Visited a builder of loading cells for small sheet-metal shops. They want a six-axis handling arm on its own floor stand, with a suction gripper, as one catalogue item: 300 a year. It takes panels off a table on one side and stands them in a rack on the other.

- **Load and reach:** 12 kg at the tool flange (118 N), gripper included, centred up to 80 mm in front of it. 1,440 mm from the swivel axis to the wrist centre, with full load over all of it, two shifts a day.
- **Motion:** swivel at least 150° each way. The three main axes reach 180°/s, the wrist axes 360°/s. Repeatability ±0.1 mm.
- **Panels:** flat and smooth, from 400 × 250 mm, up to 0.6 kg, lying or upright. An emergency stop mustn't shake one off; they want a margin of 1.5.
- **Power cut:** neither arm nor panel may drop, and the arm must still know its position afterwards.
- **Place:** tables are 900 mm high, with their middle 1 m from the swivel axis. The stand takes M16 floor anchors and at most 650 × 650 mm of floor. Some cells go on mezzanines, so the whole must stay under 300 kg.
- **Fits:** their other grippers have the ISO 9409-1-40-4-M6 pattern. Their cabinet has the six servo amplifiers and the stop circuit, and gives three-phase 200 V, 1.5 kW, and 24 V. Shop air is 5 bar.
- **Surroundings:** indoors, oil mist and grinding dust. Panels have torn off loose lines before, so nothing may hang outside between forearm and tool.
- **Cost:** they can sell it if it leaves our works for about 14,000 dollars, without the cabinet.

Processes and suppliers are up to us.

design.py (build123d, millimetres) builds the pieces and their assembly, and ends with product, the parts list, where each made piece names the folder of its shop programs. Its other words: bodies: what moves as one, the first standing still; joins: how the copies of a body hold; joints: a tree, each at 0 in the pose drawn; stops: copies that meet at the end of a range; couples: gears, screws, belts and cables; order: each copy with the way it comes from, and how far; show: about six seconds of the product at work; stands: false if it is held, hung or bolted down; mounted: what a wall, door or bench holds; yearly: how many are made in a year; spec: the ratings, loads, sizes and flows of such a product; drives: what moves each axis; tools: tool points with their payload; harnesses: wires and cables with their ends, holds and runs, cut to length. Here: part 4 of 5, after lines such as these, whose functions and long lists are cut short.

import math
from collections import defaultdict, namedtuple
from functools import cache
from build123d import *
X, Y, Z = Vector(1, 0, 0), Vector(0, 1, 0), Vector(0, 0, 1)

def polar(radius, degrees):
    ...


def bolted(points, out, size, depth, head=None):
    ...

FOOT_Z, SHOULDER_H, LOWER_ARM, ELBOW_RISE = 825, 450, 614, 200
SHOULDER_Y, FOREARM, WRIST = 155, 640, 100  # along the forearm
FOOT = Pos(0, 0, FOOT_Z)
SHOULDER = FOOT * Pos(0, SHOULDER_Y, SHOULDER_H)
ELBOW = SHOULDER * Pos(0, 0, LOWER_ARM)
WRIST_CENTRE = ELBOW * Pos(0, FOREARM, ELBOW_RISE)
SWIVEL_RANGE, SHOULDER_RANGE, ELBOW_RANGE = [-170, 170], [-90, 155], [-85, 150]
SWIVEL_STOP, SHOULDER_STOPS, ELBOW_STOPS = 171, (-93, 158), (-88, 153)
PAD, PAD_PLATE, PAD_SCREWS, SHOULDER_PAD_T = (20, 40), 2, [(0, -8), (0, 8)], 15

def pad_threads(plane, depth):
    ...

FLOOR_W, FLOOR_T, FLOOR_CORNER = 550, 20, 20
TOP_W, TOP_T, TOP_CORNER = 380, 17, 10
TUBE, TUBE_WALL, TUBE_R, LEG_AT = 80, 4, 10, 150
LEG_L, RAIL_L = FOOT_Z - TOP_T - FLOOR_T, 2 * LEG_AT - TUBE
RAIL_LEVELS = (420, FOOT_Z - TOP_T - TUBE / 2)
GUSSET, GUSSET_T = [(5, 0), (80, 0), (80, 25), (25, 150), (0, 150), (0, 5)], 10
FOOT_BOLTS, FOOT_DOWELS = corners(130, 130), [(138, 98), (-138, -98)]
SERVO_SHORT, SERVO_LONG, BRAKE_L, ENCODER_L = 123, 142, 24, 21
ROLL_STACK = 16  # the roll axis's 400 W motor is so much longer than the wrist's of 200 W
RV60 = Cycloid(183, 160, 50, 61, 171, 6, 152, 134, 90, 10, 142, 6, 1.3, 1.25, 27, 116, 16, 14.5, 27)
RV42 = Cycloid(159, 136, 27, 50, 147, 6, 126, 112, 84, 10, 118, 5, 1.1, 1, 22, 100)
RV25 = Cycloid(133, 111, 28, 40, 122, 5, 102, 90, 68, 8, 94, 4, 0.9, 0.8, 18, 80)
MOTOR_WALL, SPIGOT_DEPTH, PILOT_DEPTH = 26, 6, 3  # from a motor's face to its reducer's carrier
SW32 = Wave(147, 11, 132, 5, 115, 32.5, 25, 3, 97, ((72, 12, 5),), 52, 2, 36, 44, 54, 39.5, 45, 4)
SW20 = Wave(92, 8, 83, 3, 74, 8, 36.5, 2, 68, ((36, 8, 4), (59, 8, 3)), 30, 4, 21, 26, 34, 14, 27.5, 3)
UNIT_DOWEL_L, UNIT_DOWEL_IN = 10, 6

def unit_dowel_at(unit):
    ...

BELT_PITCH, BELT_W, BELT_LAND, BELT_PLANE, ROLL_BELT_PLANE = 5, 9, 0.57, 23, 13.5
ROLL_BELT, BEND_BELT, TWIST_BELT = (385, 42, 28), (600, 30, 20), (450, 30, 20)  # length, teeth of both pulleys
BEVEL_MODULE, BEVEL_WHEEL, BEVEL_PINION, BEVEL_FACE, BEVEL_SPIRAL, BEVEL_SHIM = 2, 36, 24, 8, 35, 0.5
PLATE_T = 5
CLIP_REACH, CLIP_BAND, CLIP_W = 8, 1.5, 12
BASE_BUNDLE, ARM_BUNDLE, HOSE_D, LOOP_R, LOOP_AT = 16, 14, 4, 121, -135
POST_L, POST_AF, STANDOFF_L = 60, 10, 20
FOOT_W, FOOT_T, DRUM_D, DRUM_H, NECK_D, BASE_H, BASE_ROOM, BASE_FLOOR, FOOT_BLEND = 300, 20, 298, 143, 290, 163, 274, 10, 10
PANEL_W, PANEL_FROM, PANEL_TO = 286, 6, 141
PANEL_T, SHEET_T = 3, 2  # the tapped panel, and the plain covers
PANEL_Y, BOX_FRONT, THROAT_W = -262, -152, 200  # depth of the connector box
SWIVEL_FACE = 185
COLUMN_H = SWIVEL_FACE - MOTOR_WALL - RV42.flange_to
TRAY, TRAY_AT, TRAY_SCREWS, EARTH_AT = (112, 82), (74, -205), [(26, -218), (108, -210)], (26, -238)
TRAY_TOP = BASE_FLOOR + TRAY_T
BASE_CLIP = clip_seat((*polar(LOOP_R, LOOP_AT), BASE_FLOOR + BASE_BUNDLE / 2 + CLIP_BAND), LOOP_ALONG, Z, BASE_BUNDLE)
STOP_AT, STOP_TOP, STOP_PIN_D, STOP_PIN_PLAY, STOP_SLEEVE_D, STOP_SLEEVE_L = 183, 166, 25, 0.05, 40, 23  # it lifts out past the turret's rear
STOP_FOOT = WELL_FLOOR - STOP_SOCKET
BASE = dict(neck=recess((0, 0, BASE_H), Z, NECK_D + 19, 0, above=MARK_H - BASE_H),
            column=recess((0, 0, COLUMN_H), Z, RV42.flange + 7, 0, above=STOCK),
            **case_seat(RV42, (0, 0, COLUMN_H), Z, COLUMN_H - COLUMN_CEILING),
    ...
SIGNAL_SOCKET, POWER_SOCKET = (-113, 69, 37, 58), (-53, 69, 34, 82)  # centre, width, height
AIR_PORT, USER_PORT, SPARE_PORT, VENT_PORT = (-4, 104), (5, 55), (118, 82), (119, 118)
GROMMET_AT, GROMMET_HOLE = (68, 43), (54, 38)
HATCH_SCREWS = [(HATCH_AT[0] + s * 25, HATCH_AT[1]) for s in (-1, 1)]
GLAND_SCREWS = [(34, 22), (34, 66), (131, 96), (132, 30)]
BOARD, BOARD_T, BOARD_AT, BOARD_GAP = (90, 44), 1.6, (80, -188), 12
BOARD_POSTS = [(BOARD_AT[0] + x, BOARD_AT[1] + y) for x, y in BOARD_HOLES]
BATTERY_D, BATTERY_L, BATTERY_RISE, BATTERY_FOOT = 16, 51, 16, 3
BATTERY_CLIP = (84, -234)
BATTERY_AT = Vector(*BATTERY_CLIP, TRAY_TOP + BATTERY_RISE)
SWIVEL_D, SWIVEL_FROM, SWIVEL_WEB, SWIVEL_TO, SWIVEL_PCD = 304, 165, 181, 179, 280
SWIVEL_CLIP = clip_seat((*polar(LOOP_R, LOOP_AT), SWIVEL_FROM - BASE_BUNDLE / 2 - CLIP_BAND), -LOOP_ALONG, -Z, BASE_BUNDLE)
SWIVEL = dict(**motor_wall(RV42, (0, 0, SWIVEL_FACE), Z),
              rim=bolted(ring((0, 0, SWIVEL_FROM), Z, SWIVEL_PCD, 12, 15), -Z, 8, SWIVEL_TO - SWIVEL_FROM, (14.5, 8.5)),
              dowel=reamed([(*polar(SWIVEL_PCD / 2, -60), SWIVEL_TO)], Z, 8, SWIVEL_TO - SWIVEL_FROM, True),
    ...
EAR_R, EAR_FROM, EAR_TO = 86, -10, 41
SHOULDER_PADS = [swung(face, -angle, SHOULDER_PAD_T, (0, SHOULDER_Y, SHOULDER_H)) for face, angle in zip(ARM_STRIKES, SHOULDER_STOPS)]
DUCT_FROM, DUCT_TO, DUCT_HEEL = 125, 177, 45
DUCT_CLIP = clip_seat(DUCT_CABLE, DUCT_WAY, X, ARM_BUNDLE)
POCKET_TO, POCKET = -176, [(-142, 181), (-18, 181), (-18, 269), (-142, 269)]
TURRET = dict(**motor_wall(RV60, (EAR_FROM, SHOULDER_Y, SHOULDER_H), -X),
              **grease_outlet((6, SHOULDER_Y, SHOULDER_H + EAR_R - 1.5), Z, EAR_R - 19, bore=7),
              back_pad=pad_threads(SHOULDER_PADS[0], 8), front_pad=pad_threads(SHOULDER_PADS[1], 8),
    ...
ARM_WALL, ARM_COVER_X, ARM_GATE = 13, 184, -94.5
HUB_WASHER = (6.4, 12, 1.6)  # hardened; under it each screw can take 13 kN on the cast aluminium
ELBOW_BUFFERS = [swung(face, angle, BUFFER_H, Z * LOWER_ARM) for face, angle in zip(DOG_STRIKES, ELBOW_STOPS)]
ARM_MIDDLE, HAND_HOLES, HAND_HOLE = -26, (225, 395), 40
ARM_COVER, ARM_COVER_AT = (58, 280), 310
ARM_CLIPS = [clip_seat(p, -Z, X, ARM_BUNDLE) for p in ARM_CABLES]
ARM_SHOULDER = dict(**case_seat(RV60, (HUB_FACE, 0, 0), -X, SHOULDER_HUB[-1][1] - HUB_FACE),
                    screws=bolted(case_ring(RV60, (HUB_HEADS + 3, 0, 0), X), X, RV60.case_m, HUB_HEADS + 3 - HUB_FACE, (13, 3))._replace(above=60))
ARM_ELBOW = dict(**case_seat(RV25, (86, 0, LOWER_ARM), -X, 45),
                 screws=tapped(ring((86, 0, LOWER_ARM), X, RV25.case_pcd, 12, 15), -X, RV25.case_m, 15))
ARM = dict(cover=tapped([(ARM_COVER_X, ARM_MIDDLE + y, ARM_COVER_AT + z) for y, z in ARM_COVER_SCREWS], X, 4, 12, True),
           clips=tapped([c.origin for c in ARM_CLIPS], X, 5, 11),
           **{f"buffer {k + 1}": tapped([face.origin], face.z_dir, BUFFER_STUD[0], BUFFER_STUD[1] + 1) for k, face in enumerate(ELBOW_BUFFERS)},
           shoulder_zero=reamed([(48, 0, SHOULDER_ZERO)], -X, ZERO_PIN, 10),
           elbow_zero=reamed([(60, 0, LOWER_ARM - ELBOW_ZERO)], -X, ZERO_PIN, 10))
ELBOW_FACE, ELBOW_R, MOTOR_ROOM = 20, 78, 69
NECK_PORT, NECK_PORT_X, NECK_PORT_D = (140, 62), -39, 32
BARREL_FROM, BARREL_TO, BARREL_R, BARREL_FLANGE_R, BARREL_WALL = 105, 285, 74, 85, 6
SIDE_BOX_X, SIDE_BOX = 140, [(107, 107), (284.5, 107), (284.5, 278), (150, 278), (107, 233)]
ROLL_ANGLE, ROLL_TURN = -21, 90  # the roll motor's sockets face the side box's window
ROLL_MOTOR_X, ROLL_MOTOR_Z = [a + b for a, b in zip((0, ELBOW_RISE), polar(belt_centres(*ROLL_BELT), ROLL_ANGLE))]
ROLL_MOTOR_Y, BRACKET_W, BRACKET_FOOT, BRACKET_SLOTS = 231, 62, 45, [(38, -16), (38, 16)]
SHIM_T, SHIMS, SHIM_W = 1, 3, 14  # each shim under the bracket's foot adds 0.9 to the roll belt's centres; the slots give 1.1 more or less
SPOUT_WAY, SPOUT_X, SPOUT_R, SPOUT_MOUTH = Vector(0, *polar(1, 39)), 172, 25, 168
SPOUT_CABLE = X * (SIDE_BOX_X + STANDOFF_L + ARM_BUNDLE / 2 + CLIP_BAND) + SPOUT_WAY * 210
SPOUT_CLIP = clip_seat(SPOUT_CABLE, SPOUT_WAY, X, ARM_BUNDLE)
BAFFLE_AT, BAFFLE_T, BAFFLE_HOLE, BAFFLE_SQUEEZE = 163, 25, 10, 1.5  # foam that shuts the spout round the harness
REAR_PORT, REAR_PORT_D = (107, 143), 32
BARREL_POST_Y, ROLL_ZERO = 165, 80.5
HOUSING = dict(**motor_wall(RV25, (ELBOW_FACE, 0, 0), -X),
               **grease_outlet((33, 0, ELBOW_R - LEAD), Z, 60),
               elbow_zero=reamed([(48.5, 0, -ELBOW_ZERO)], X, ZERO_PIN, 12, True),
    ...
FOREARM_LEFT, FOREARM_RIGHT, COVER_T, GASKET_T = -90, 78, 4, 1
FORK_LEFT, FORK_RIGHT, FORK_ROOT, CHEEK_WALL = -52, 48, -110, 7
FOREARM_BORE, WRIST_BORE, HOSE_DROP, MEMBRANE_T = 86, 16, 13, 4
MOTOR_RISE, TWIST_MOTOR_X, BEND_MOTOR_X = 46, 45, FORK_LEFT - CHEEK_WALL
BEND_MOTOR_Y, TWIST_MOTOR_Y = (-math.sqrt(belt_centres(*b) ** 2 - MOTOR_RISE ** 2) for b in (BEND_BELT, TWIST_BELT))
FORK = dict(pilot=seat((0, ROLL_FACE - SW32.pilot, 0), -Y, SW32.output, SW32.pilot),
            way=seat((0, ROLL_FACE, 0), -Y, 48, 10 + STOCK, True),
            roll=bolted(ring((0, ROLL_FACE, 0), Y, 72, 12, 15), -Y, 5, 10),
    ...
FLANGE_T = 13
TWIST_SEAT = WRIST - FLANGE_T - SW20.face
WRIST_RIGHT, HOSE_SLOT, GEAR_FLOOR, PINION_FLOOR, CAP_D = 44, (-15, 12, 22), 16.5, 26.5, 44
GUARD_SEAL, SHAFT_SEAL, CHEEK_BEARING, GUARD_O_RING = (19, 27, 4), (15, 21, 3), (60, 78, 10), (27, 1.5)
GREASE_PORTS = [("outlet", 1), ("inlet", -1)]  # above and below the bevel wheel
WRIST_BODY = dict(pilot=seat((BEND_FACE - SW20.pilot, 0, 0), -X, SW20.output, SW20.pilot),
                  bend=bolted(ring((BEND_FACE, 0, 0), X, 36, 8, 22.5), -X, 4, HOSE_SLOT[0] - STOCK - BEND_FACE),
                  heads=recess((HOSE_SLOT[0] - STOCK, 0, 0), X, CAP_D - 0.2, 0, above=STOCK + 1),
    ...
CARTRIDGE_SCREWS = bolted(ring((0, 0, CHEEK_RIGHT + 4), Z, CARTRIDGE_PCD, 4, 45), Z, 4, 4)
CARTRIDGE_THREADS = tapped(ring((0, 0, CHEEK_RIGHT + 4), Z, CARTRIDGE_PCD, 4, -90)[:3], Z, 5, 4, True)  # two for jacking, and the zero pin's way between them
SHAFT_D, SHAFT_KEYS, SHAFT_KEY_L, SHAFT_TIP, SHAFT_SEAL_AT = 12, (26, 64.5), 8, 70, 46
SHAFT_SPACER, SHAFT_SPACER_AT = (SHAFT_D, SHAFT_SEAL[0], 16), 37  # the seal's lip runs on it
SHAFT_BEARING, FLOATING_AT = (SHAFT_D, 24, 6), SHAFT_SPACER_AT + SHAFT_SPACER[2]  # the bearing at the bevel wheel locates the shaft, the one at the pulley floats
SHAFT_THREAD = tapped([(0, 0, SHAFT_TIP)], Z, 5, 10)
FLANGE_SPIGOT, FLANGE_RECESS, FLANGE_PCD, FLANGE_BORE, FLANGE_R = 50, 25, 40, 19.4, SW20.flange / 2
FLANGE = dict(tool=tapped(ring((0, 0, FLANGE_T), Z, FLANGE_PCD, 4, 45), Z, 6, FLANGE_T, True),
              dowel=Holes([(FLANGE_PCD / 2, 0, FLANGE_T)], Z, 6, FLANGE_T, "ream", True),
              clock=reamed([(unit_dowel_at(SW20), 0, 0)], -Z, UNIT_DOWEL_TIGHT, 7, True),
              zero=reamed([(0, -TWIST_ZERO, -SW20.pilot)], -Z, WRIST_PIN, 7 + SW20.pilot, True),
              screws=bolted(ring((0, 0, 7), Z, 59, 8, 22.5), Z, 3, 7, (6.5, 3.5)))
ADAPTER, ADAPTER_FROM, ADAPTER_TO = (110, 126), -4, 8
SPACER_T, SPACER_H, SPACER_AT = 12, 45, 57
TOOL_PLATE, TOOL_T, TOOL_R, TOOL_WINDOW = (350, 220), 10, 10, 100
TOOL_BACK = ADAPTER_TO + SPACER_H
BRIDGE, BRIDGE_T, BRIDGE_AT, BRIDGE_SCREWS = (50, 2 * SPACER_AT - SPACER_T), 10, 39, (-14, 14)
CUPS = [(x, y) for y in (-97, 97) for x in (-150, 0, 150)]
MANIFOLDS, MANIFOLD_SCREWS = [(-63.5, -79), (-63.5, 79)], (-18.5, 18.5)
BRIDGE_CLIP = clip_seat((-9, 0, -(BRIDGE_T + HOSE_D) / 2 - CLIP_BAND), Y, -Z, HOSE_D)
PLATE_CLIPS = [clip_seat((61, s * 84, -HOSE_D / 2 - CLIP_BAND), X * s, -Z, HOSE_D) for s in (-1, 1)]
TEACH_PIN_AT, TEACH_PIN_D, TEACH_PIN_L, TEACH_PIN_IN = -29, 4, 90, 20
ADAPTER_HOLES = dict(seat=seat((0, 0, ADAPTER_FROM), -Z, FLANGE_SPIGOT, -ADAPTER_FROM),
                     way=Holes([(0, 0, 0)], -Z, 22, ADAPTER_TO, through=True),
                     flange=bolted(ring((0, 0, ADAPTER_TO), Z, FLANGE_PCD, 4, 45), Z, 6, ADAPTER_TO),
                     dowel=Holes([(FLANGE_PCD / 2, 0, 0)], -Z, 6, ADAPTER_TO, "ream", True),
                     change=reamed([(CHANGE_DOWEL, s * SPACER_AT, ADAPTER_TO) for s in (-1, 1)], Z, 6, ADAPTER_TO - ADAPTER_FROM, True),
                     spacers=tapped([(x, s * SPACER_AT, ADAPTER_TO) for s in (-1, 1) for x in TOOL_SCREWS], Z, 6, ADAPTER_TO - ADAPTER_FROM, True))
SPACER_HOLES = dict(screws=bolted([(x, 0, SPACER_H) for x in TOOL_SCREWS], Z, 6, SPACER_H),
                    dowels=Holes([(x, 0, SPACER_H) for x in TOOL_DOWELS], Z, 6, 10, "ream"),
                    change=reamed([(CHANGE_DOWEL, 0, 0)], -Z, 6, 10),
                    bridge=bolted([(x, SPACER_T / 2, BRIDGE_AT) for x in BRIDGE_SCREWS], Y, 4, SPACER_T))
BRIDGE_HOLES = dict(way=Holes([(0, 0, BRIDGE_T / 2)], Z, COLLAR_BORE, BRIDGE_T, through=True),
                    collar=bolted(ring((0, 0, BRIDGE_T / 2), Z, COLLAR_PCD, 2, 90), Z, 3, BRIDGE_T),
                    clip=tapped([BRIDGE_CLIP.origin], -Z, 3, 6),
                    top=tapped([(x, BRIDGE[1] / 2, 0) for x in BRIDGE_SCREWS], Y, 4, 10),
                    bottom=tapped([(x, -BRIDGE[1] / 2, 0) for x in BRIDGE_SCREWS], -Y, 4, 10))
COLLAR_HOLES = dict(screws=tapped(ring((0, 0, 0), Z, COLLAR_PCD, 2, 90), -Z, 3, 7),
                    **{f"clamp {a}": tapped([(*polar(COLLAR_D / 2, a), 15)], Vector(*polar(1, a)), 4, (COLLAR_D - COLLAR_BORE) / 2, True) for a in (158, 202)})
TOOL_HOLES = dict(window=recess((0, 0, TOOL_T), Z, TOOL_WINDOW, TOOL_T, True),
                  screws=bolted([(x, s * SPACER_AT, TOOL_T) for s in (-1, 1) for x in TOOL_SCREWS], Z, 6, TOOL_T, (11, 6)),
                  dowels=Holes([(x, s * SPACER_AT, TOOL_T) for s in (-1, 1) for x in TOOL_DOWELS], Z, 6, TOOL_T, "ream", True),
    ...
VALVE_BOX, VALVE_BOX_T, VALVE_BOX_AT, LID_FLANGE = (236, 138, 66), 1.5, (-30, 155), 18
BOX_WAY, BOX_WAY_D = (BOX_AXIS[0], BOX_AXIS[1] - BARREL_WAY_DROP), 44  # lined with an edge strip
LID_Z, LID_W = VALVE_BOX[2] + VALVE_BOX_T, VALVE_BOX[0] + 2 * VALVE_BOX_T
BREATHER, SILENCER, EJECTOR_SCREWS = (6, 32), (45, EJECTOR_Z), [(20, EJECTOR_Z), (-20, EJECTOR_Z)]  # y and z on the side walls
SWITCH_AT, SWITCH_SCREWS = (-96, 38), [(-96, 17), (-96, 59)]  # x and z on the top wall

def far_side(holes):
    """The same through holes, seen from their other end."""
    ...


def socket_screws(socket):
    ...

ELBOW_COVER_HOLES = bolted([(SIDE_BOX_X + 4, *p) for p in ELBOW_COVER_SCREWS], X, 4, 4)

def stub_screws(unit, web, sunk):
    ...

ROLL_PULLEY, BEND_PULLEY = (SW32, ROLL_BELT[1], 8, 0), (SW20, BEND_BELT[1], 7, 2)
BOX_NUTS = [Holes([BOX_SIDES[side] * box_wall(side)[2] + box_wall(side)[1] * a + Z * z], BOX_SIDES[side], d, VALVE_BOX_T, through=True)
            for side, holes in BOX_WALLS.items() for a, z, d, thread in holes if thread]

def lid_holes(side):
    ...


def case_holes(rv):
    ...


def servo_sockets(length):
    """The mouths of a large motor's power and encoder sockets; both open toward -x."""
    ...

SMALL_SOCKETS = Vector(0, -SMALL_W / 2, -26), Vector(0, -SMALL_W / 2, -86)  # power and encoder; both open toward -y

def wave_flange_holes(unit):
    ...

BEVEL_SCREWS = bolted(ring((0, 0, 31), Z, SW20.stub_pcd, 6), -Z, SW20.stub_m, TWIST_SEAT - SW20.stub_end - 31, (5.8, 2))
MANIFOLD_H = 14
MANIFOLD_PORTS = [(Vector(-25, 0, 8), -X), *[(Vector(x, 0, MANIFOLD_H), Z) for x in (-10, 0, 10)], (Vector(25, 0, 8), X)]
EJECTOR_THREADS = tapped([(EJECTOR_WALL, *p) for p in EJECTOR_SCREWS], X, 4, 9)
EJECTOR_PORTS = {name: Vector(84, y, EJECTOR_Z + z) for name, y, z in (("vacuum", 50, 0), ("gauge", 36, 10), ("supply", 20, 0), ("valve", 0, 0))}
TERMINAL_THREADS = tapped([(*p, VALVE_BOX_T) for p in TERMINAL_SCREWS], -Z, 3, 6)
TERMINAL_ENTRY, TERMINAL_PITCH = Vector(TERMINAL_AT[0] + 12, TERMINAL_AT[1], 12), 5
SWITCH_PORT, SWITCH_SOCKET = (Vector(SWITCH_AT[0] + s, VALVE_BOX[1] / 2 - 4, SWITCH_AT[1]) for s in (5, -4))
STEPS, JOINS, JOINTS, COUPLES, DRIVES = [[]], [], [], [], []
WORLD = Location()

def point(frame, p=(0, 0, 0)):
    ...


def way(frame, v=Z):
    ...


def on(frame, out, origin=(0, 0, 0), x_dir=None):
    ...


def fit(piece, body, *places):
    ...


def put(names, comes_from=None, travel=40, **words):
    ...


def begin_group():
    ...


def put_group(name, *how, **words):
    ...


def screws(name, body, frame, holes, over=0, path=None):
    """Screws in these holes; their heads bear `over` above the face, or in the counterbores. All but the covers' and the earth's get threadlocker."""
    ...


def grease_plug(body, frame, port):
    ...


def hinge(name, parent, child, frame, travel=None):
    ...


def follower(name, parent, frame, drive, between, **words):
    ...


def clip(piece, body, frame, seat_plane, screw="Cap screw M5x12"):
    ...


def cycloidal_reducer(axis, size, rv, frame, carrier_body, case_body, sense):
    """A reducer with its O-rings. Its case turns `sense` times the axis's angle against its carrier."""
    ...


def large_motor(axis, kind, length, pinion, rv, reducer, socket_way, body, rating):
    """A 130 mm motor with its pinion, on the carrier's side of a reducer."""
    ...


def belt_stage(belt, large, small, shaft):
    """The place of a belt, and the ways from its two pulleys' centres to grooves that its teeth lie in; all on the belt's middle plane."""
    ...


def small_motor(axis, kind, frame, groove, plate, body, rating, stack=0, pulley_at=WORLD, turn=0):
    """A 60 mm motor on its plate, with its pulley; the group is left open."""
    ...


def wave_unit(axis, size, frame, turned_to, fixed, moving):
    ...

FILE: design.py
def unit_dowel(unit, frame, body, driven):
    """The dowel for a unit's output, pressed into the driven piece while that lies on the anvil."""
    place = frame * Pos(unit_dowel_at(unit), 0, unit.face + UNIT_DOWEL_IN - UNIT_DOWEL_L)
    JOINS.append([put(fit("Unit dowel", body, place), way(frame, -Z), UNIT_DOWEL_L), driven, "press"])


def stop_pad(piece, body, seat_plane):
    name = put(fit(piece, body, FOOT * Location(seat_plane)), seat_plane.z_dir, 15)
    screws("Button screw M4x8", body, FOOT, pad_threads(seat_plane, 0), PAD_PLATE)
    return name


hinge("swivel", "base", "turret", FOOT * Pos(0, 0, COLUMN_H + 30), SWIVEL_RANGE)
hinge("shoulder", "turret", "lower arm", on(SHOULDER, -X, (40, 0, 0)), SHOULDER_RANGE)  # past 130 the elbow opens, so that the tool clears the pedestal
hinge("elbow", "lower arm", "elbow housing", on(ELBOW, X, (70, 0, 0)), ELBOW_RANGE)  # against the lower arm
hinge("roll", "elbow housing", "forearm", on(ELBOW, Y, (0, BARREL_TO + 15, ELBOW_RISE)), [-180, 180])
hinge("bend", "forearm", "wrist", on(WRIST_CENTRE, X), [-135, 135])  # of the bare wrist; the controller keeps a fitted tool within that tool's "limits"
hinge("twist", "wrist", "tool", on(WRIST_CENTRE, Y, (0, WRIST - FLANGE_T - 8, 0)), [-360, 360])

# ---- Pedestal: MAG fillet welds
QUARTERS = [Rot(0, 0, a) for a in (0, 90, 180, 270)]
floor_plate = put(fit("Floor plate", "base", WORLD))
legs = fit("Leg", "base", *[q * Pos(LEG_AT, LEG_AT, FLOOR_T + LEG_L / 2) for q in QUARTERS])
put(legs, Z)
JOINS += [[leg, floor_plate, "weld"] for leg in legs]
for side in (1, -1):
    gussets = fit("Gusset", "base", *[on(q, Y * side, (side * RAIL_L / 2, LEG_AT - side * GUSSET_T / 2, FLOOR_T), X * -side) for q in QUARTERS])
    put(gussets, Z)
    JOINS += [[g, other, "weld"] for k, g in enumerate(gussets) for other in (floor_plate, legs[(k + (side < 0)) % 4])]
for level in RAIL_LEVELS:
    rails = fit("Rail", "base", *[on(q, X, (0, LEG_AT, level)) for q in QUARTERS])
    for pair in (rails[::2], rails[1::2]):
        put(pair, Z, FOOT_Z + TUBE - level)
    JOINS += [[rail, legs[(k + n) % 4], "weld"] for k, rail in enumerate(rails) for n in (0, 1)]
top_plate = put(fit("Top plate", "base", Pos(0, 0, FOOT_Z - TOP_T)), Z)
JOINS += [[top_plate, tube, "weld"] for tube in legs + rails]
dowels = fit("Foot dowel", "base", *[FOOT * Pos(*p, -TOP_T) for p in FOOT_DOWELS])
put(dowels, Z)
JOINS += [[dowel, top_plate, "press"] for dowel in dowels]

# ---- Base and swivel
SWIVEL_REDUCER = on(FOOT, -Z, (0, 0, SWIVEL_FACE - MOTOR_WALL))
begin_group()
put(fit("Base", "base", FOOT))
begin_group()
cycloidal_reducer("swivel", "Main", RV42, SWIVEL_REDUCER, "turret", "base", 1)
put_group("swivel reducer", Z, 100)
screws("Cap screw M6x45", "base", FOOT, BASE["screws"])
grease_plug("base", FOOT, BASE["grease"])
begin_group()
tray = put(fit("Battery tray", "base", FOOT * Pos(0, 0, BASE_FLOOR)))
posts = fit("Board standoff", "base", *[FOOT * Pos(*p, BASE_FLOOR) for p in BOARD_POSTS])
put(posts, -Z, 20)
JOINS += [[post, tray, "press"] for post in posts]  # clinched
put(fit("Encoder board", "base", FOOT * Pos(*BOARD_AT, BASE_FLOOR + BOARD_GAP)), Z)
screws("Button screw M3x6", "base", FOOT, bolted([(*p, BASE_FLOOR + BOARD_GAP) for p in BOARD_POSTS], Z, 3, 0), BOARD_T)
battery_clip = put(fit("Battery clip", "base", FOOT * Pos(*BATTERY_CLIP, TRAY_TOP)), Z)
screws("Button screw M5x8", "base", FOOT, bolted([(*BATTERY_CLIP, TRAY_TOP)], Z, 5, 0), BATTERY_FOOT)
JOINS.append([put(fit("Battery", "base", on(FOOT, X, BATTERY_AT - X * BATTERY_L / 2)), X), battery_clip, "clamp"])
put(fit("Earth washer", "base", FOOT * Pos(*EARTH_AT, TRAY_TOP)), Z)
earth_screw, = screws("Button screw M5x8", "base", FOOT, bolted([(*EARTH_AT, TRAY_TOP)], Z, 5, 0), 3)
put_group("battery tray", path=[[0, 0, 12], [0, -120, 0]])
screws("Cap screw M5x10", "base", FOOT, BASE["tray"])
put_group("base", Z)
put(fit("Foot washer", "base", *[FOOT * Pos(*p, FOOT_T - 1) for p in FOOT_BOLTS]), Z)
screws("Cap screw M16x40", "base", FOOT, BASE["bolts"], 3)
stop_pin = put(fit("Stop pin", "base", FOOT * Pos(0, -STOP_AT, STOP_FOOT)), Z, 90)
screws("Set screw M8x20", "base", FOOT, BASE["stop_screw"])
JOINS.append([put(fit("Well seal", "base", FOOT * Pos(0, -STOP_AT, PANEL_TO)), Z), "Base-1", "glue"])  # contact adhesive
stop_sleeve = put(fit("Stop sleeve", "base", FOOT * Pos(0, -STOP_AT, STOP_TOP - STOP_SLEEVE_L)), Z)
JOINS.append([stop_sleeve, stop_pin, "glue"])
STOPS = [{"joint": "swivel", "at": angle, "between": ["Turret-1", stop_sleeve]} for angle in (-SWIVEL_STOP, SWIVEL_STOP)]

begin_group()
put(fit("Turret", "turret", FOOT))
begin_group()
swivel_plate = put(fit("Swivel plate", "turret", FOOT))
JOINS.append([put(fit("Turret dowel", "turret", FOOT * Pos(SWIVEL["dowel"].points[0]) * Pos(0, 0, -12)), Z, 20), swivel_plate, "press"])
screws("Set screw M8x8", "turret", FOOT, SWIVEL["outlet"])  # set in thread sealant while the thread is still dry
grease_plug("turret", FOOT, SWIVEL["riser"])
put_group("swivel plate", -Z)
grease_plug("turret", FOOT, TURRET["outlet"])
screws("Cap screw M8x16", "turret", FOOT, SWIVEL["rim"])
put(fit("Turret tie post", "turret", *[FOOT * Pos(p) for p in SWIVEL["posts"].points]), Z)
upper_post = put(fit("Turret tie post", "turret", FOOT * Pos(SWIVEL["posts"].points[1]) * Pos(0, 0, POST_L)), Z)
put_group("turret", Z, 60)
screws("Cap screw M10x20", "turret", FOOT, SWIVEL["carrier"])
SWIVEL_MOTOR = large_motor("swivel", "Short", SERVO_SHORT, "Main pinion", RV42, SWIVEL_REDUCER, -X, "turret", dict(rated=412, peak=1029, speed=220))

# ---- Shoulder and lower arm
# The shoulder bears the full payload at full reach; the amplifier's current limit is set to the reducer's peak. Its screws are of class 12.9
STOPS += [{"joint": "shoulder", "at": angle, "between": ["Lower arm-1", stop_pad("Shoulder stop pad", "turret", plane)]} for angle, plane in zip(SHOULDER_STOPS, SHOULDER_PADS)]
SHOULDER_REDUCER = on(SHOULDER, X, (EAR_FROM + MOTOR_WALL, 0, 0))
begin_group()
cycloidal_reducer("shoulder", "Shoulder", RV60, SHOULDER_REDUCER, "turret", "lower arm", -1)
put_group("shoulder reducer", X)
screws("Cap screw M10x20", "turret", FOOT, TURRET["carrier"])
SHOULDER_MOTOR = large_motor("shoulder", "Long", SERVO_LONG, "Shoulder pinion", RV60, SHOULDER_REDUCER, -Y, "turret", dict(rated=600, peak=1500, speed=200))
put(fit("Lower arm", "lower arm", SHOULDER), X, 60)
hub_seats = ARM_SHOULDER["screws"]
put(fit("Hub washer", "lower arm", *[on(SHOULDER, X, Vector(p) - X * hub_seats.head[1]) for p in hub_seats.points]), X)
screws("Cap screw M6x35", "lower arm", SHOULDER, hub_seats, HUB_WASHER[2])
for hub in (ARM_SHOULDER, ARM_ELBOW):
    grease_plug("lower arm", SHOULDER, hub["grease"])
STOPS += [{"joint": "elbow", "at": angle, "between": ["Elbow housing-1", put(fit("Stop buffer", "lower arm", SHOULDER * Location(plane)), plane.z_dir, 15)]}
          for angle, plane in zip(ELBOW_STOPS, ELBOW_BUFFERS)]

# ---- Elbow
ELBOW_REDUCER = on(ELBOW, X, (ELBOW_FACE + MOTOR_WALL, 0, 0))
begin_group()
cycloidal_reducer("elbow", "Elbow", RV25, ELBOW_REDUCER, "elbow housing", "lower arm", -1)
put_group("elbow reducer", -X, 60)
screws("Cap screw M5x25", "lower arm", ELBOW_REDUCER, case_holes(RV25))
put(fit("Elbow housing", "elbow housing", ELBOW), -X)
screws("Cap screw M8x25", "elbow housing", ELBOW, HOUSING["carrier"])
grease_plug("elbow housing", ELBOW, HOUSING["outlet"])
ELBOW_MOTOR = large_motor("elbow", "Short", SERVO_SHORT, "Elbow pinion", RV25, ELBOW_REDUCER, Y, "elbow housing", dict(rated=245, peak=612, speed=220))
barrel_post = put(fit("Arm tie post", "elbow housing", on(ELBOW, X, far_side(HOUSING["post"]).points[0])), X, 20)
screws("Cap screw M6x35", "elbow housing", ELBOW, HOUSING["post"])
screws("Button screw M5x8", "elbow housing", ELBOW, HOUSING["spare"])

# ---- Roll
ROLL_UNIT = on(ELBOW, Y, (0, BARREL_TO, ELBOW_RISE))
ROLL_MOTOR = on(ELBOW, Y, (ROLL_MOTOR_X, ROLL_MOTOR_Y, ROLL_MOTOR_Z))
belt_at, large_groove, small_groove = belt_stage(ROLL_BELT, point(ELBOW, (0, ROLL_MOTOR_Y + ROLL_BELT_PLANE, ELBOW_RISE)), point(ROLL_MOTOR, Z * ROLL_BELT_PLANE), Y)
begin_group()
stub = wave_unit("roll", "Roll", ROLL_UNIT, large_groove, "elbow housing", "forearm") * Pos(0, 0, -SW32.stub_end)
large = put(fit("Roll pulley", "roll input", stub), -Y)
screws("Cap screw M4x14", "roll input", stub, stub_screws(SW32, *ROLL_PULLEY[2:]))
put_group("roll unit", Y, 70)
screws("Cap screw M5x20", "elbow housing", ROLL_UNIT, wave_flange_holes(SW32))
# 1.27 N m x 42 / 28 = 1.9 N m reach the unit, whose seals and gearing take about 0.85
small = small_motor("roll", "Roll", ROLL_MOTOR, small_groove, "Roll motor bracket", "elbow housing", dict(rated=33, peak=100, speed=410),
                    ROLL_STACK, Pos(0, 0, BELT_PLANE + ROLL_BELT_PLANE) * Rot(180, 0, 0), ROLL_TURN)
put_group("roll motor", X, 100)
for k in range(SHIMS):
    put(fit("Belt shim", "elbow housing", on(ELBOW, X, (SIDE_BOX_X + k * SHIM_T, ROLL_MOTOR_Y + BRACKET_SLOTS[0][0], ROLL_MOTOR_Z))), Y, 25)
screws("Cap screw M5x20", "elbow housing", ELBOW, HOUSING["bracket"], SHIMS * SHIM_T + PLATE_T)
COUPLES.append({"follows": "roll rotor", "drive": "roll input", "between": [small, large], "belt": put(fit("Roll belt", "elbow housing", belt_at), in_place="wound")})
put(fit("Clip standoff", "elbow housing", on(ELBOW, X, HOUSING["standoff"].points[0])), X)
baffle = put(fit("Spout baffle", "elbow housing", on(ELBOW, SPOUT_WAY, SPOUT_WAY * BAFFLE_AT)), X)
JOINS.append([baffle, "Elbow housing-1", "glue"])  # contact adhesive
put(fit("Roll guard tube", "forearm", ROLL_UNIT * Pos(0, 0, SW32.face)), Y, 90)
begin_group()
forearm = put(fit("Forearm", "forearm", WRIST_CENTRE))
unit_dowel(SW32, ROLL_UNIT, "forearm", forearm)  # over a mandrel that goes in the way of the roll screws
put_group("forearm", Y)
screws("Cap screw M5x20", "forearm", WRIST_CENTRE, far_side(FORK["roll"]))
forearm_post = put(fit("Arm tie post", "forearm", on(WRIST_CENTRE, X, far_side(FORK["post"]).points[0])), path=[[20, 0, 0], [0, 350, 0]])
screws("Cap screw M6x20", "forearm", WRIST_CENTRE, FORK["post"])
hose_grommet = put(fit("Hose grommet", "forearm", on(WRIST_CENTRE, Y, (0, FORK_ROOT, 0))), Y)
sight_plug = put(fit("Sight plug", "forearm", on(WRIST_CENTRE, Y, (0, FORK_ROOT + MEMBRANE_T, 0))), Y)
JOINS += [[hose_grommet, forearm, "snap"], [sight_plug, hose_grommet, "snap"]]

# ---- Wrist
WRIST_AXIS = on(WRIST_CENTRE, X)
BEND_UNIT, TWIST_UNIT = WRIST_AXIS * Pos(0, 0, BEND_MOTOR_X - SW20.flange_t), on(WRIST_CENTRE, Y, (0, TWIST_SEAT, 0))
BEND_MOTOR = on(WRIST_CENTRE, -X, (BEND_MOTOR_X, BEND_MOTOR_Y, MOTOR_RISE), -Y)
TWIST_MOTOR = on(WRIST_CENTRE, X, (TWIST_MOTOR_X, TWIST_MOTOR_Y, MOTOR_RISE))
bend_belt, bend_groove, bend_motor_groove = belt_stage(BEND_BELT, point(WRIST_CENTRE, X * (BEND_MOTOR_X - BELT_PLANE)), point(BEND_MOTOR, Z * BELT_PLANE), X)
twist_belt, twist_groove, twist_motor_groove = belt_stage(TWIST_BELT, point(WRIST_CENTRE, X * (TWIST_MOTOR_X + BELT_PLANE)), point(TWIST_MOTOR, Z * BELT_PLANE), X)
BEVEL_SHAFT = on(WRIST_CENTRE, X, x_dir=twist_groove)
pinion_turn = (180 - math.degrees(math.atan2(twist_groove.Z, twist_groove.Y)) * BEVEL_WHEEL) / BEVEL_PINION

begin_group()
wrist_body = put(fit("Wrist body", "wrist", WRIST_CENTRE))
unit_dowel(SW20, BEND_UNIT, "wrist", wrist_body)  # the anvil stands in the hose's slot
JOINS.append([put(fit("Guard tube seal", "wrist", on(WRIST_CENTRE, -Y, Y * PINION_FLOOR)), Y), wrist_body, "press"])
for port, _ in GREASE_PORTS:  # the bevels' room is filled to a third with the strain wave units' grease
    screws("Button screw M6x6", "wrist", WRIST_CENTRE, WRIST_BODY[port])
begin_group()
apex = wave_unit("twist", "Wrist", TWIST_UNIT, X.rotate(Axis.Y, pinion_turn), "wrist", "tool") * Pos(0, 0, -TWIST_SEAT)
bevel_pinion = put(fit("Bevel pinion", "twist input", apex), -Y)
screws("Cap screw M3x8", "twist input", apex, BEVEL_SCREWS)
put_group("twist unit", Y)  # its flange is bedded on liquid sealant
screws("Cap screw M3x14", "wrist", TWIST_UNIT, wave_flange_holes(SW20))
put_group("wrist", Y, 130)
begin_group()
stub = wave_unit("bend", "Wrist", BEND_UNIT, bend_groove, "forearm", "wrist") * Pos(0, 0, -SW20.stub_end)
bend_pulley = put(fit("Bend pulley", "bend input", stub), -X)
screws("Cap screw M3x10", "bend input", stub, stub_screws(SW20, *BEND_PULLEY[2:]))

put_group("bend unit", -X, 70)
screws("Cap screw M3x14", "forearm", BEND_UNIT, far_side(wave_flange_holes(SW20)))
screws("Cap screw M4x20", "wrist", WRIST_CENTRE, far_side(WRIST_BODY["bend"]))
JOINS.append([put(fit("Gear room cap", "wrist", WRIST_AXIS * Pos(0, 0, HOSE_SLOT[1])), X, 80), wrist_body, "press"])

begin_group()
cartridge = put(fit("Bearing cartridge", "forearm", WRIST_AXIS))
bearing_at = WRIST_AXIS * Pos(0, 0, WRIST_RIGHT - CHEEK_BEARING[2])
rings = fit("Cheek bearing inner ring", "forearm", bearing_at) + fit("Cheek bearing outer ring", "wrist", bearing_at)
put(rings, -X)
JOINS.append([rings[0], cartridge, "press"])
for z, side in ((31, -X), (FLOATING_AT, X)):
    rings = fit("Shaft bearing inner ring", "bevel shaft", WRIST_AXIS * Pos(0, 0, z)) + fit("Shaft bearing outer ring", "forearm", WRIST_AXIS * Pos(0, 0, z))
    put(rings, side)
    JOINS.append([rings[0], "Twist shaft-1", "press"])
    if side == -X:
        JOINS.append([rings[1], cartridge, "press"])
        JOINS.append([put(fit("Shaft seal", "forearm", WRIST_AXIS * Pos(0, 0, SHAFT_SEAL_AT)), X), cartridge, "press"])
        put(fit("Shaft spacer", "bevel shaft", WRIST_AXIS * Pos(0, 0, SHAFT_SPACER_AT)), X)  # the shaft's end screw clamps it between the bearings
begin_group()
put(fit("Twist shaft", "bevel shaft", BEVEL_SHAFT))
put(fit("Key", "bevel shaft", BEVEL_SHAFT * Pos(0, 0, SHAFT_KEYS[0])), way(BEVEL_SHAFT, X), 10)
bevel_wheel = put(fit("Bevel wheel", "bevel shaft", BEVEL_SHAFT), X, 60)
put(fit("Bevel shim", "bevel shaft", BEVEL_SHAFT * Pos(0, 0, 31 - BEVEL_SHIM)), X, 60)  # chosen to set the bevels' backlash
put_group("bevel shaft", -X, 60)
put(fit("Key", "bevel shaft", BEVEL_SHAFT * Pos(0, 0, SHAFT_KEYS[1])), way(BEVEL_SHAFT, X), 10)
twist_pulley = put(fit("Twist pulley", "bevel shaft", BEVEL_SHAFT), X)
put(fit("Shaft washer", "bevel shaft", BEVEL_SHAFT * Pos(0, 0, SHAFT_TIP + 0.5)), X)
screws("Button screw M5x10", "bevel shaft", BEVEL_SHAFT, SHAFT_THREAD, 1.7)
put_group("cartridge", X, 70)
screws("Button screw M4x10", "forearm", WRIST_AXIS, CARTRIDGE_SCREWS)
screws("Set screw M5x4", "forearm", WRIST_AXIS, CARTRIDGE_THREADS._replace(points=CARTRIDGE_THREADS.points[1:2]))
follower("bevel shaft", "wrist", BEVEL_SHAFT * Pos(0, 0, 45), "twist input", [bevel_wheel, bevel_pinion], ratio=-BEVEL_PINION / BEVEL_WHEEL)

for axis, motor, groove, belt_at, large, driven, rating in (
        ("bend", BEND_MOTOR, bend_motor_groove, bend_belt, bend_pulley, "bend input", dict(rated=25, peak=56, speed=410)),
        ("twist", TWIST_MOTOR, twist_motor_groove, twist_belt, twist_pulley, "bevel shaft", {"rated": 21, "peak": 56, "speed": 610, "with": "bend"})):
    small = small_motor(axis, "Wrist", motor, groove, "Motor plate", "forearm", rating)
    put_group(f"{axis} motor", way(motor), 140)
    screws("Cap screw M4x12", "forearm", WRIST_CENTRE, FORK[f"{axis}_plate"], PLATE_T)
    COUPLES.append({"follows": f"{axis} rotor", "drive": driven, "between": [small, large],
                    "belt": put(fit(f"{axis.title()} belt", "forearm", belt_at), in_place="wound")})

FLANGE_AT = TWIST_UNIT * Pos(0, 0, SW20.face)
TOOL = FLANGE_AT * Pos(0, 0, FLANGE_T)
put(fit("Twist guard tube", "tool", FLANGE_AT), Y, 80)
put(fit("Guard tube O-ring", "tool", FLANGE_AT * Pos(0, 0, -1)), Y, 15)
begin_group()
flange = put(fit("Tool flange", "tool", FLANGE_AT))
unit_dowel(SW20, TWIST_UNIT, "tool", flange)
JOINS.append([put(fit("Flange dowel", "tool", TOOL * Pos(FLANGE_PCD / 2, 0, -9)), Y), flange, "press"])  # 3 proud: the spigot enters first
put_group("tool flange", Y)
screws("Cap screw M3x10", "tool", FLANGE_AT, FLANGE["screws"])

# ---- Suction tool. Its 3 kg count toward the payload.
#   Suck      both of the ejector's coils are off, as they are when the mains fails; its non-return valve keeps the vacuum if the air fails
#   Gripped   the switch closes at -75 kPa. The cups have no valves of their own: all six sealed give -85 kPa, one open cup leaves -35 at most
#   Release   one coil shuts the suction, the other opens the blow-off
begin_group()
adapter = put(fit("Tool adapter", "tool", TOOL))
dowels = fit("Tool dowel", "tool", *[TOOL * Pos(x, y, z - 11) for x, y, z in ADAPTER_HOLES["change"].points])
put(dowels, Y)
JOINS += [[dowel, adapter, "press"] for dowel in dowels]
put_group("tool adapter", Y)
screws("Cap screw M6x20", "tool", TOOL, ADAPTER_HOLES["flange"])
begin_group()
tool_plate = put(fit("Tool plate", "tool", TOOL * Pos(0, 0, TOOL_BACK)))
dowels = fit("Tool dowel", "tool", *[TOOL * Pos(x, y, TOOL_BACK - 7) for x, y, _ in TOOL_HOLES["dowels"].points])
put(dowels, -Y)
pin = put(fit("Teach pin", "tool", on(TOOL, -X, Vector(TOOL_HOLES["pin"].points[0]) + (TEACH_PIN_IN, 0, TOOL_BACK))), -X)
JOINS += [[dowel, tool_plate, "press"] for dowel in dowels] + [[pin, tool_plate, "glue"]]
begin_group()
bridge_at = TOOL * Pos(0, 0, ADAPTER_TO + BRIDGE_AT)
put(fit("Tool bridge", "tool", bridge_at))
put(fit("Sensor collar", "tool", bridge_at * Pos(0, 0, BRIDGE_T / 2)), Y)
screws("Cap screw M3x16", "tool", bridge_at, far_side(BRIDGE_HOLES["collar"]))
for name in ("clamp 158", "clamp 202"):
    collar_at, hole = bridge_at * Pos(0, 0, BRIDGE_T / 2), COLLAR_HOLES[name]
    put(fit("Lock nut", "tool", on(collar_at, hole.out, hole.points[0])), way(collar_at, hole.out), 10)
    screws("Cap screw M4x16", "tool", collar_at, hole, 4)
bridge_clip = clip("Hose clip", "tool", bridge_at, BRIDGE_CLIP, "Cap screw M3x8")
for side, holes in ((1, SPACER_HOLES["bridge"]), (-1, far_side(SPACER_HOLES["bridge"]))):
    spacer_at = TOOL * Pos(0, side * SPACER_AT, ADAPTER_TO)
    put(fit("Tool spacer", "tool", spacer_at), way(spacer_at, Y * side))
    screws("Cap screw M4x20", "tool", spacer_at, holes)
put_group("tool bridge", -Y)
put(fit("Suction cup", "tool", *[TOOL * Pos(*p, TOOL_BACK + TOOL_T) for p in CUPS]), Y)
CUP_ELBOWS = [on(TOOL, -Z, (x, y, TOOL_BACK), Y * -math.copysign(1, y) if x else -X) for x, y in CUPS]
put(fit("Cup elbow", "tool", *CUP_ELBOWS), -Y)
MANIFOLD_PLACES = [on(TOOL, -Z, (*p, TOOL_BACK)) for p in MANIFOLDS]
put(fit("Manifold", "tool", *MANIFOLD_PLACES), -Y)
for place in MANIFOLD_PLACES:
    screws("Cap screw M3x20", "tool", place, bolted([(x, 0, MANIFOLD_H) for x in MANIFOLD_SCREWS], Z, 3, 0))
port_plug = put(fit("Manifold plug", "tool", MANIFOLD_PLACES[0] * Pos(MANIFOLD_PORTS[2][0])), -Y)
JOINS.append([port_plug, "Manifold-1", "press"])  # the port's collet grips it and its lip seals
plate_clips = [clip("Hose clip", "tool", TOOL * Pos(0, 0, TOOL_BACK), plane, "Cap screw M3x8") for plane in PLATE_CLIPS]
put_group("suction plate", Y)
screws("Cap screw M6x60", "tool", TOOL * Pos(0, 0, TOOL_BACK), TOOL_HOLES["screws"])

# ---- Valve box
BOX = on(ELBOW, -Y, (VALVE_BOX_AT[0], BARREL_FROM, VALVE_BOX_AT[1]))
begin_group()
valve_box = put(fit("Valve box", "elbow housing", BOX))
for hole in map(far_side, BOX_NUTS):
    nut = put(fit("Box nut", "elbow housing", on(BOX, hole.out, hole.points[0])), way(BOX, hole.out), 5)
    JOINS.append([nut, valve_box, "press"])  # clinched: the sheet flows into its groove
JOINS.append([put(fit("Edge strip", "elbow housing", BOX * Pos(*BOX_WAY, 0)), -Y), valve_box, "glue"])  # the valves' lead rests on it
put(fit("Ejector", "elbow housing", BOX), path=[[-42, 0, 0], [0, -70, 0]])
screws("Button screw M4x8", "elbow housing", BOX, EJECTOR_THREADS, VALVE_BOX_T)
put(fit("Vacuum switch", "elbow housing", BOX), Z)
screws("Button screw M3x6", "elbow housing", BOX, bolted([(x, VALVE_BOX[1] / 2, z) for x, z in SWITCH_SCREWS], Y, 3, 0), 2)
put(fit("Sensor terminal", "elbow housing", BOX), -Y, 80)
screws("Button screw M3x6", "elbow housing", BOX, TERMINAL_THREADS, VALVE_BOX_T)
put(fit("Box breather", "elbow housing", on(BOX, -X, (-VALVE_BOX[0] / 2, *BREATHER))), -X)
put_group("valve box", -Y, 60)
last_before_wiring = screws("Cap screw M5x10", "elbow housing", ELBOW, HOUSING["box"], VALVE_BOX_T)[-1]

# ---- The harness is drawn in through the panel's opening with its clips on it, and they are then screwed down. The swivel loop is
# pushed in through the base's throat; its two screws come from outside, so that it can be renewed with the turret in place
TO_THROAT, OUT_OF_BASE = [45, -40, 0], [0, -175, 0]
base_clip = put(fit("Base clip", "base", FOOT * Location(BASE_CLIP)), path=[[0, 0, 20], TO_THROAT, OUT_OF_BASE])
screws("Cap screw M5x20", "base", FOOT, BASE["clip"], path=[[0, 0, -200], [0, -250, 0]])
swivel_clip = put(fit("Base clip", "turret", FOOT * Location(SWIVEL_CLIP)), path=[[0, 0, -80], TO_THROAT, [0, 0, -36], OUT_OF_BASE])
screws("Cap screw M5x25", "turret", FOOT, SWIVEL["clip"], path=[[0, 0, 35], [24, -4, 0], [0, 0, 200]])
JOINS.append([put(fit("Slot seal", "turret", FOOT * Pos(0, 0, SWIVEL_WEB)), Z), swivel_plate, "glue"])  # contact adhesive
duct_clip = clip("Arm clip", "turret", FOOT, DUCT_CLIP)
arm_clips = [clip("Arm clip", "lower arm", SHOULDER, plane) for plane in ARM_CLIPS]
spout_clip = clip("Arm clip", "elbow housing", ELBOW, SPOUT_CLIP)

# ---- Panel and covers, which close over the harness. The cheek covers have gaskets; the others are bedded on liquid sealant
PANEL = on(FOOT, -Y, (0, PANEL_Y, 0))
PANEL_FACE = PANEL * Pos(0, 0, PANEL_T)
begin_group()
put(fit("Connector panel", "base", PANEL))
for name, socket in (("Signal socket", SIGNAL_SOCKET), ("Power socket", POWER_SOCKET)):
    put(fit(name, "base", PANEL_FACE * Pos(*socket[:2])), -Y)
    screws("Button screw M3x8", "base", PANEL_FACE, bolted(socket_screws(socket), Z, 3, 0), 4)
for name, nut, at in (("Air bulkhead", "Bulkhead nut", AIR_PORT), ("User socket", "Socket nut", USER_PORT)):
    put(fit(name, "base", PANEL_FACE * Pos(*at)), -Y)
    put(fit(nut, "base", PANEL * Pos(*at, -4)), Y)
for name, places in (("Hatch", HATCH_SCREWS), ("Gland plate", GLAND_SCREWS)):
    put(fit(name, "base", PANEL_FACE), -Y)
    screws("Button screw M3x5", "base", PANEL_FACE, bolted(places, Z, 3, 0), SHEET_T)
put(fit("Slit grommet", "base", PANEL_FACE * Pos(*GROMMET_AT, SHEET_T)) + fit("Spare port plug", "base", PANEL_FACE * Pos(*SPARE_PORT, SHEET_T))
    + fit("Vent plug", "base", PANEL_FACE * Pos(*VENT_PORT)), -Y)
put_group("panel", -Y)
screws("Button screw M4x8", "base", FOOT, BASE["panel"], PANEL_T)
for x, out in ((FOREARM_LEFT - GASKET_T, -X), (FOREARM_RIGHT, X)):
    put(fit("Cheek gasket", "forearm", on(WRIST_CENTRE, X, X * x)), out)
for name, body, frame, place, holes, thickness, screw in (
        ("Duct cover", "turret", FOOT, (DUCT_TO, 0, 0), TURRET["duct"], SHEET_T, "Button screw M4x8"),
        ("Pocket cover", "turret", FOOT, (POCKET_TO - SHEET_T, 0, 0), TURRET["pocket"], SHEET_T, "Button screw M4x8"),
        ("Arm cover", "lower arm", SHOULDER, (ARM_COVER_X, ARM_MIDDLE, ARM_COVER_AT), ARM["cover"], SHEET_T, "Button screw M4x8"),
        ("Cheek cover", "forearm", WRIST_CENTRE, (FOREARM_LEFT - GASKET_T - COVER_T, 0, 0), FORK["left_cover"], GASKET_T + COVER_T, "Button screw M4x12"),
        ("Cheek cover", "forearm", WRIST_CENTRE, (FOREARM_RIGHT + GASKET_T, 0, 0), FORK["right_cover"], GASKET_T + COVER_T, "Button screw M4x12")):
    put(fit(name, body, on(frame, X, place)), holes.out)
    screws(screw, body, frame, holes, thickness)
put(fit("Rear port plug", "elbow housing", on(ELBOW, -Y, (REAR_PORT[0], 108.5, REAR_PORT[1]))), -Y, 15)
put(fit("Neck grommet", "elbow housing", on(ELBOW, -X, (NECK_PORT_X, *NECK_PORT))), -X, 15)
put(fit("Elbow cover", "elbow housing", ELBOW), X, 70)
screws("Cap screw M4x12", "elbow housing", ELBOW, ELBOW_COVER_HOLES)
LID = on(BOX, -Z, (0, 0, LID_Z))
put(fit("Valve box lid", "elbow housing", LID), -Y)
for side in ("left", "right"):
    screws("Cap screw M3x6", "elbow housing", LID, lid_holes(side))


# ================================================================ Harnesses
# The controller stands in a cabinet of its own; the wiring ends at the panel's sockets.
#   Motors    200 V three-phase from six servo amplifiers, by the power socket: L 10.7 A (28 peak), S and U 6.9 A (17), R 2.5 A (9.3), B and T 1.6 A (5.8)
#   Brakes    24 V, 0.4 A each, from six brake outputs, by the power socket; springs apply them
#   Encoders  5 V, 0.6 A, and a serial pair for each amplifier, by the signal socket and the encoder board; 3.6 V from the battery keeps their counts
#   Screens   each pair's drain runs from its encoder's frame pin, by the board, which is earthed at one post, to a pole of the signal socket
#   Tool      24 V, 0.2 A, outputs for the ejector's suction and blow-off valves, inputs for the vacuum switch and a sensor, by the user socket; air at 5 bar.
#             A sensor's lead goes from the valve box's terminal through the hollow forearm and wrist, and pierces the grommet as the vacuum hose does
#   Stop      the cabinet's and the pendant's stop buttons open two contactors ahead of the amplifiers and cut the brakes' supply
#   Fuses     the cabinet's breaker and the amplifiers' current limits; 2 A in each 24 V line; 1.25 A on the board for all the encoders' 5 V;
#             the battery has its own, and diodes against charging
#   Earth     from the power socket to each motor, and to a screw of its own in the tray, whose screws bear on bare faces of the base

AXES = ("S", "L", "U", "R", "B", "T")  # swivel, shoulder, elbow, roll, bend, twist


def encoder_nets(axis):
    return ["+5V", "0V", "BAT", "FG", f"{axis}_DATA_P", f"{axis}_DATA_N"]


BOARD_SOCKETS = {"J1": ["5V_IN", "0V"] * 2 + [net for a in AXES for net in encoder_nets(a)[4:]] + ["FG"] * len(AXES),
                 "J2": [net for a in AXES[:3] for net in encoder_nets(a)],
                 "J3": [net for a in AXES[3:] for net in encoder_nets(a)] + ["0V"] * 2,
                 "J4": ["CELL1", "0V"]}


def end(copy, by, frame, at, out, row=None, **words):
    return {"on": copy, "by": by, "at": point(frame, at), "out": way(frame, out), **({"row": way(frame, row)} if row else {}), **words}


def board_end(ref):
    return {"board": "Encoder board-1", "ref": ref}


def panel_end(piece, by, place, depth):
    return end("Connector panel-1", by, PANEL_FACE, (*place[:2], -depth), -Z, Y, drawn=f"{piece}-1", fitted_in_place=True)


def hold(frame, at, along, **words):
    return {"at": point(frame, at), "along": way(frame, Vector(along).normalized()), **words}


def clip_hold(copy, frame, seat_plane, bundle):
    return hold(frame * Location(seat_plane), (bundle / 2 + CLIP_REACH, 0, bundle / 2 + CLIP_BAND), Y, by=copy)


def run(start, length, finish, frame=WORLD, *points, **words):
    return {"via": [start, length, *[point(frame, p) for p in points], finish], **words}


def round_swivel(radius, degrees, z):
    return (*polar(radius, degrees), z)


def stranded(gauge, colour):
    return f"AWG{gauge} PTFE flex {colour} 600 V"


def data_pair(axis, start, start_pins, finish, finish_pins):
    """The pins are those of the screen's drain and of the two cores."""
    cores = zip(encoder_nets(axis)[3:], start_pins, finish_pins, ("grey", "blue", "white"), (0, 0.02, 0.02))
    return {"kind": "3x0.14 screened twisted robot cable 600 V, a pair and its drain", "d": 2.2, "from": start, "to": finish,
            "cores": [[net, str(a), str(b), colour, amps] for net, a, b, colour, amps in cores]}


def inline_plug(name, side, **words):
    """One half of a plug pair in the side box, where the wrist's harness parts from the arm's."""
    return {"by": "Micro-Fit 2x6", "at": point(ELBOW, WRIST_PLUGS[name]), "out": way(ELBOW, X * side), "row": way(ELBOW, Y), "body": "elbow housing",
            "keyed": f"coded and marked {name}", **words}


def hose(name, start, finish, runs, after, **holds):
    return {"name": name, "after": after, "ends": {"a": start, "b": finish}, "holds": holds, "runs": runs,
            "cables": [{"kind": "black PU hose 4x2.5", "d": HOSE_D, "from": "a", "to": "b"}]}


WRIST_PLUGS = {"wrist power": (74, 168, 250), "wrist signal": (74, 196, 248)}
ENDS = {"power": panel_end("Power socket", "heavy-duty 37", POWER_SOCKET, 12),
        "user": panel_end("User socket", "M23 9", USER_PORT, 14),
        "air": end("Air bulkhead-1", "fitting", PANEL_FACE, (*AIR_PORT, -16), -Z),
        "earth": end(earth_screw, "ring M5", FOOT, (*EARTH_AT, TRAY_TOP + 3), -X, Z),
        "J2": board_end("J2"), "J3": board_end("J3"),
        "ejector": end("Ejector-1", "fitting", BOX, EJECTOR_PORTS["supply"], -X),
        "valve": end("Ejector-1", "M8 4", BOX, EJECTOR_PORTS["valve"], -X),
        "switch": end("Vacuum switch-1", "lead", BOX, SWITCH_SOCKET, -Y, Z, pitch=1.5),
        "sensor": end("Sensor terminal-1", "spring", BOX, TERMINAL_ENTRY, X, Y, pitch=TERMINAL_PITCH),
        **{name: inline_plug(name, 1, mates=f"Wrist.{name}") for name in WRIST_PLUGS}}
WRIST_ENDS = {name: inline_plug(name, -1, mates=f"Arm.{name}") for name in WRIST_PLUGS}
TOOL_LEADS = [("SUCTION_OFF", "valve.4", "orange"), ("BLOW_OFF", "valve.2", "white"), ("TOOL_0V", "valve.3", "blue"),
              ("TOOL_24V", "switch.1", "brown"), ("VACUUM", "switch.3", "grey"), ("TOOL_0V", "switch.2", "blue"),
              ("TOOL_24V", "sensor.1", "brown"), ("SENSOR", "sensor.2", "black"), ("TOOL_0V", "sensor.3", "blue")]
WIRES = [["PE", "power.37", "earth.1", stranded(16, "green-yellow")],
         *[[net, f"user.{k + 1}", pin, stranded(24, colour), 0.1] for k, (net, pin, colour) in enumerate(TOOL_LEADS)]]
CABLES, WRIST_WIRES, WRIST_CABLES = [{"kind": "black PU hose 6x4", "d": 6, "from": "air", "to": "ejector"}], [], []


def servo_leads(wires, cables, axis, gauge, amps, power, motor, signal, encoder):
    """An axis's leads; each of the four ends is a plug's name and its first pin."""
    pin = lambda plug, k: f"{plug[0]}.{plug[1] + k}"
    leads = [(f"{axis}_{phase}", gauge, colour, amps) for phase, colour in zip("UVW", ("red", "white", "blue"))]
    leads += [("PE", gauge, "green-yellow", 0), (f"{axis}_BRAKE", 24, "yellow", 0.4), ("BRAKE_0V", 24, "black", 0.4)]
    wires += [[net, pin(power, k), pin(motor, k), stranded(size, colour), load] for k, (net, size, colour, load) in enumerate(leads)]
    wires += [[net, pin(signal, k), pin(encoder, k), stranded(26, colour), 0.1 if k < 2 else 0.001]
              for k, (net, colour) in enumerate(zip(encoder_nets(axis), ("red", "black", "orange")))]
    cables.append(data_pair(axis, signal[0], range(signal[1] + 3, signal[1] + 6), encoder[0], range(encoder[1] + 3, encoder[1] + 6)))


MOTORS = [(SWIVEL_MOTOR, SERVO_SHORT, 6.9), (SHOULDER_MOTOR, SERVO_LONG, 10.7), (ELBOW_MOTOR, SERVO_SHORT, 6.9),
          (ROLL_MOTOR * Rot(0, 0, ROLL_TURN) * Pos(0, 0, -ROLL_STACK), None, 2.5), (BEND_MOTOR, None, 1.6), (TWIST_MOTOR, None, 1.6)]

for n, (axis, drive, (frame, length, amps)) in enumerate(zip(AXES, DRIVES, MOTORS)):
    sockets, out, row, plugs, gauge = (servo_sockets(length), -X, Y, ("M23 6" if length == SERVO_LONG else "M17 6", "M12 6"), 16) if length else (SMALL_SOCKETS, -Y, X, ("Micro-Fit 2x3",) * 2, 22)
    motor, encoder, ends = (f"{axis} motor", 1), (f"{axis} encoder", 1), WRIST_ENDS if axis in "BT" else ENDS
    ends[motor[0]] = end(drive["by"][0], plugs[0], frame, sockets[0], out, row, keyed="black housing, coded A")
    ends[encoder[0]] = end(drive["by"][0].replace("stator", "encoder"), plugs[1], frame, sockets[1], out, row, keyed="white housing, coded B")
    if ends is WRIST_ENDS:
        ends[motor[0]]["after"] = ends[encoder[0]]["after"] = "Twist belt-1"  # through the hand holes, once both motors are in
        power, signal = ((name, 6 * (n - 4) + 1) for name in WRIST_PLUGS)
        servo_leads(WRIST_WIRES, WRIST_CABLES, axis, gauge, amps, power, motor, signal, encoder)
        motor, encoder = power, signal
    servo_leads(WIRES, CABLES, axis, gauge, amps, ("power", 6 * n + 1), motor, (f"J{2 + n // 3}", 6 * (n % 3) + 1), encoder)
ENDS["U motor"]["exit"] = way(ELBOW, -X)  # an angled plug, under the valve box

BARREL_TIE = Vector(-11, BARREL_POST_Y, ELBOW_RISE - 7)
HOLDS = {"box fork": hold(FOOT, (-28, -146, 28), (-1, 2, 0)),
         "base": clip_hold(base_clip, FOOT, BASE_CLIP, BASE_BUNDLE),
         "swivel": clip_hold(swivel_clip, FOOT, SWIVEL_CLIP, BASE_BUNDLE),
         "right post": hold(FOOT, round_swivel(114, -30, 206), round_swivel(5, 55, 1), tie="Turret tie post-1"),
         "left post": hold(FOOT, round_swivel(114, 107, 226), Z, tie="Turret tie post-2"),
         "upper post": hold(FOOT, round_swivel(104.5, 112, 286), Z, tie=upper_post),
         "duct": clip_hold(duct_clip, FOOT, DUCT_CLIP, ARM_BUNDLE),
         "arm low": clip_hold(arm_clips[0], SHOULDER, ARM_CLIPS[0], ARM_BUNDLE),
         "arm high": clip_hold(arm_clips[1], SHOULDER, ARM_CLIPS[1], ARM_BUNDLE),
         "baffle": hold(ELBOW, X * SPOUT_CABLE.X + SPOUT_WAY * (BAFFLE_AT + BAFFLE_T / 2), SPOUT_WAY, by=baffle),
         "spout": clip_hold(spout_clip, ELBOW, SPOUT_CLIP, ARM_BUNDLE),
         "side fork": hold(ELBOW, (134, 170, 230), (-3, -1, 0)),
         "barrel fork": hold(ELBOW, (45, 148, 205), (-3, 0, -1)),
         "neck fork": hold(ELBOW, (NECK_PORT_X - 13, *NECK_PORT), -X)}
for name in ("base", "swivel", "duct", "arm low", "arm high", "spout"):
    HOLDS[name]["after"] = HOLDS[name]["by"]
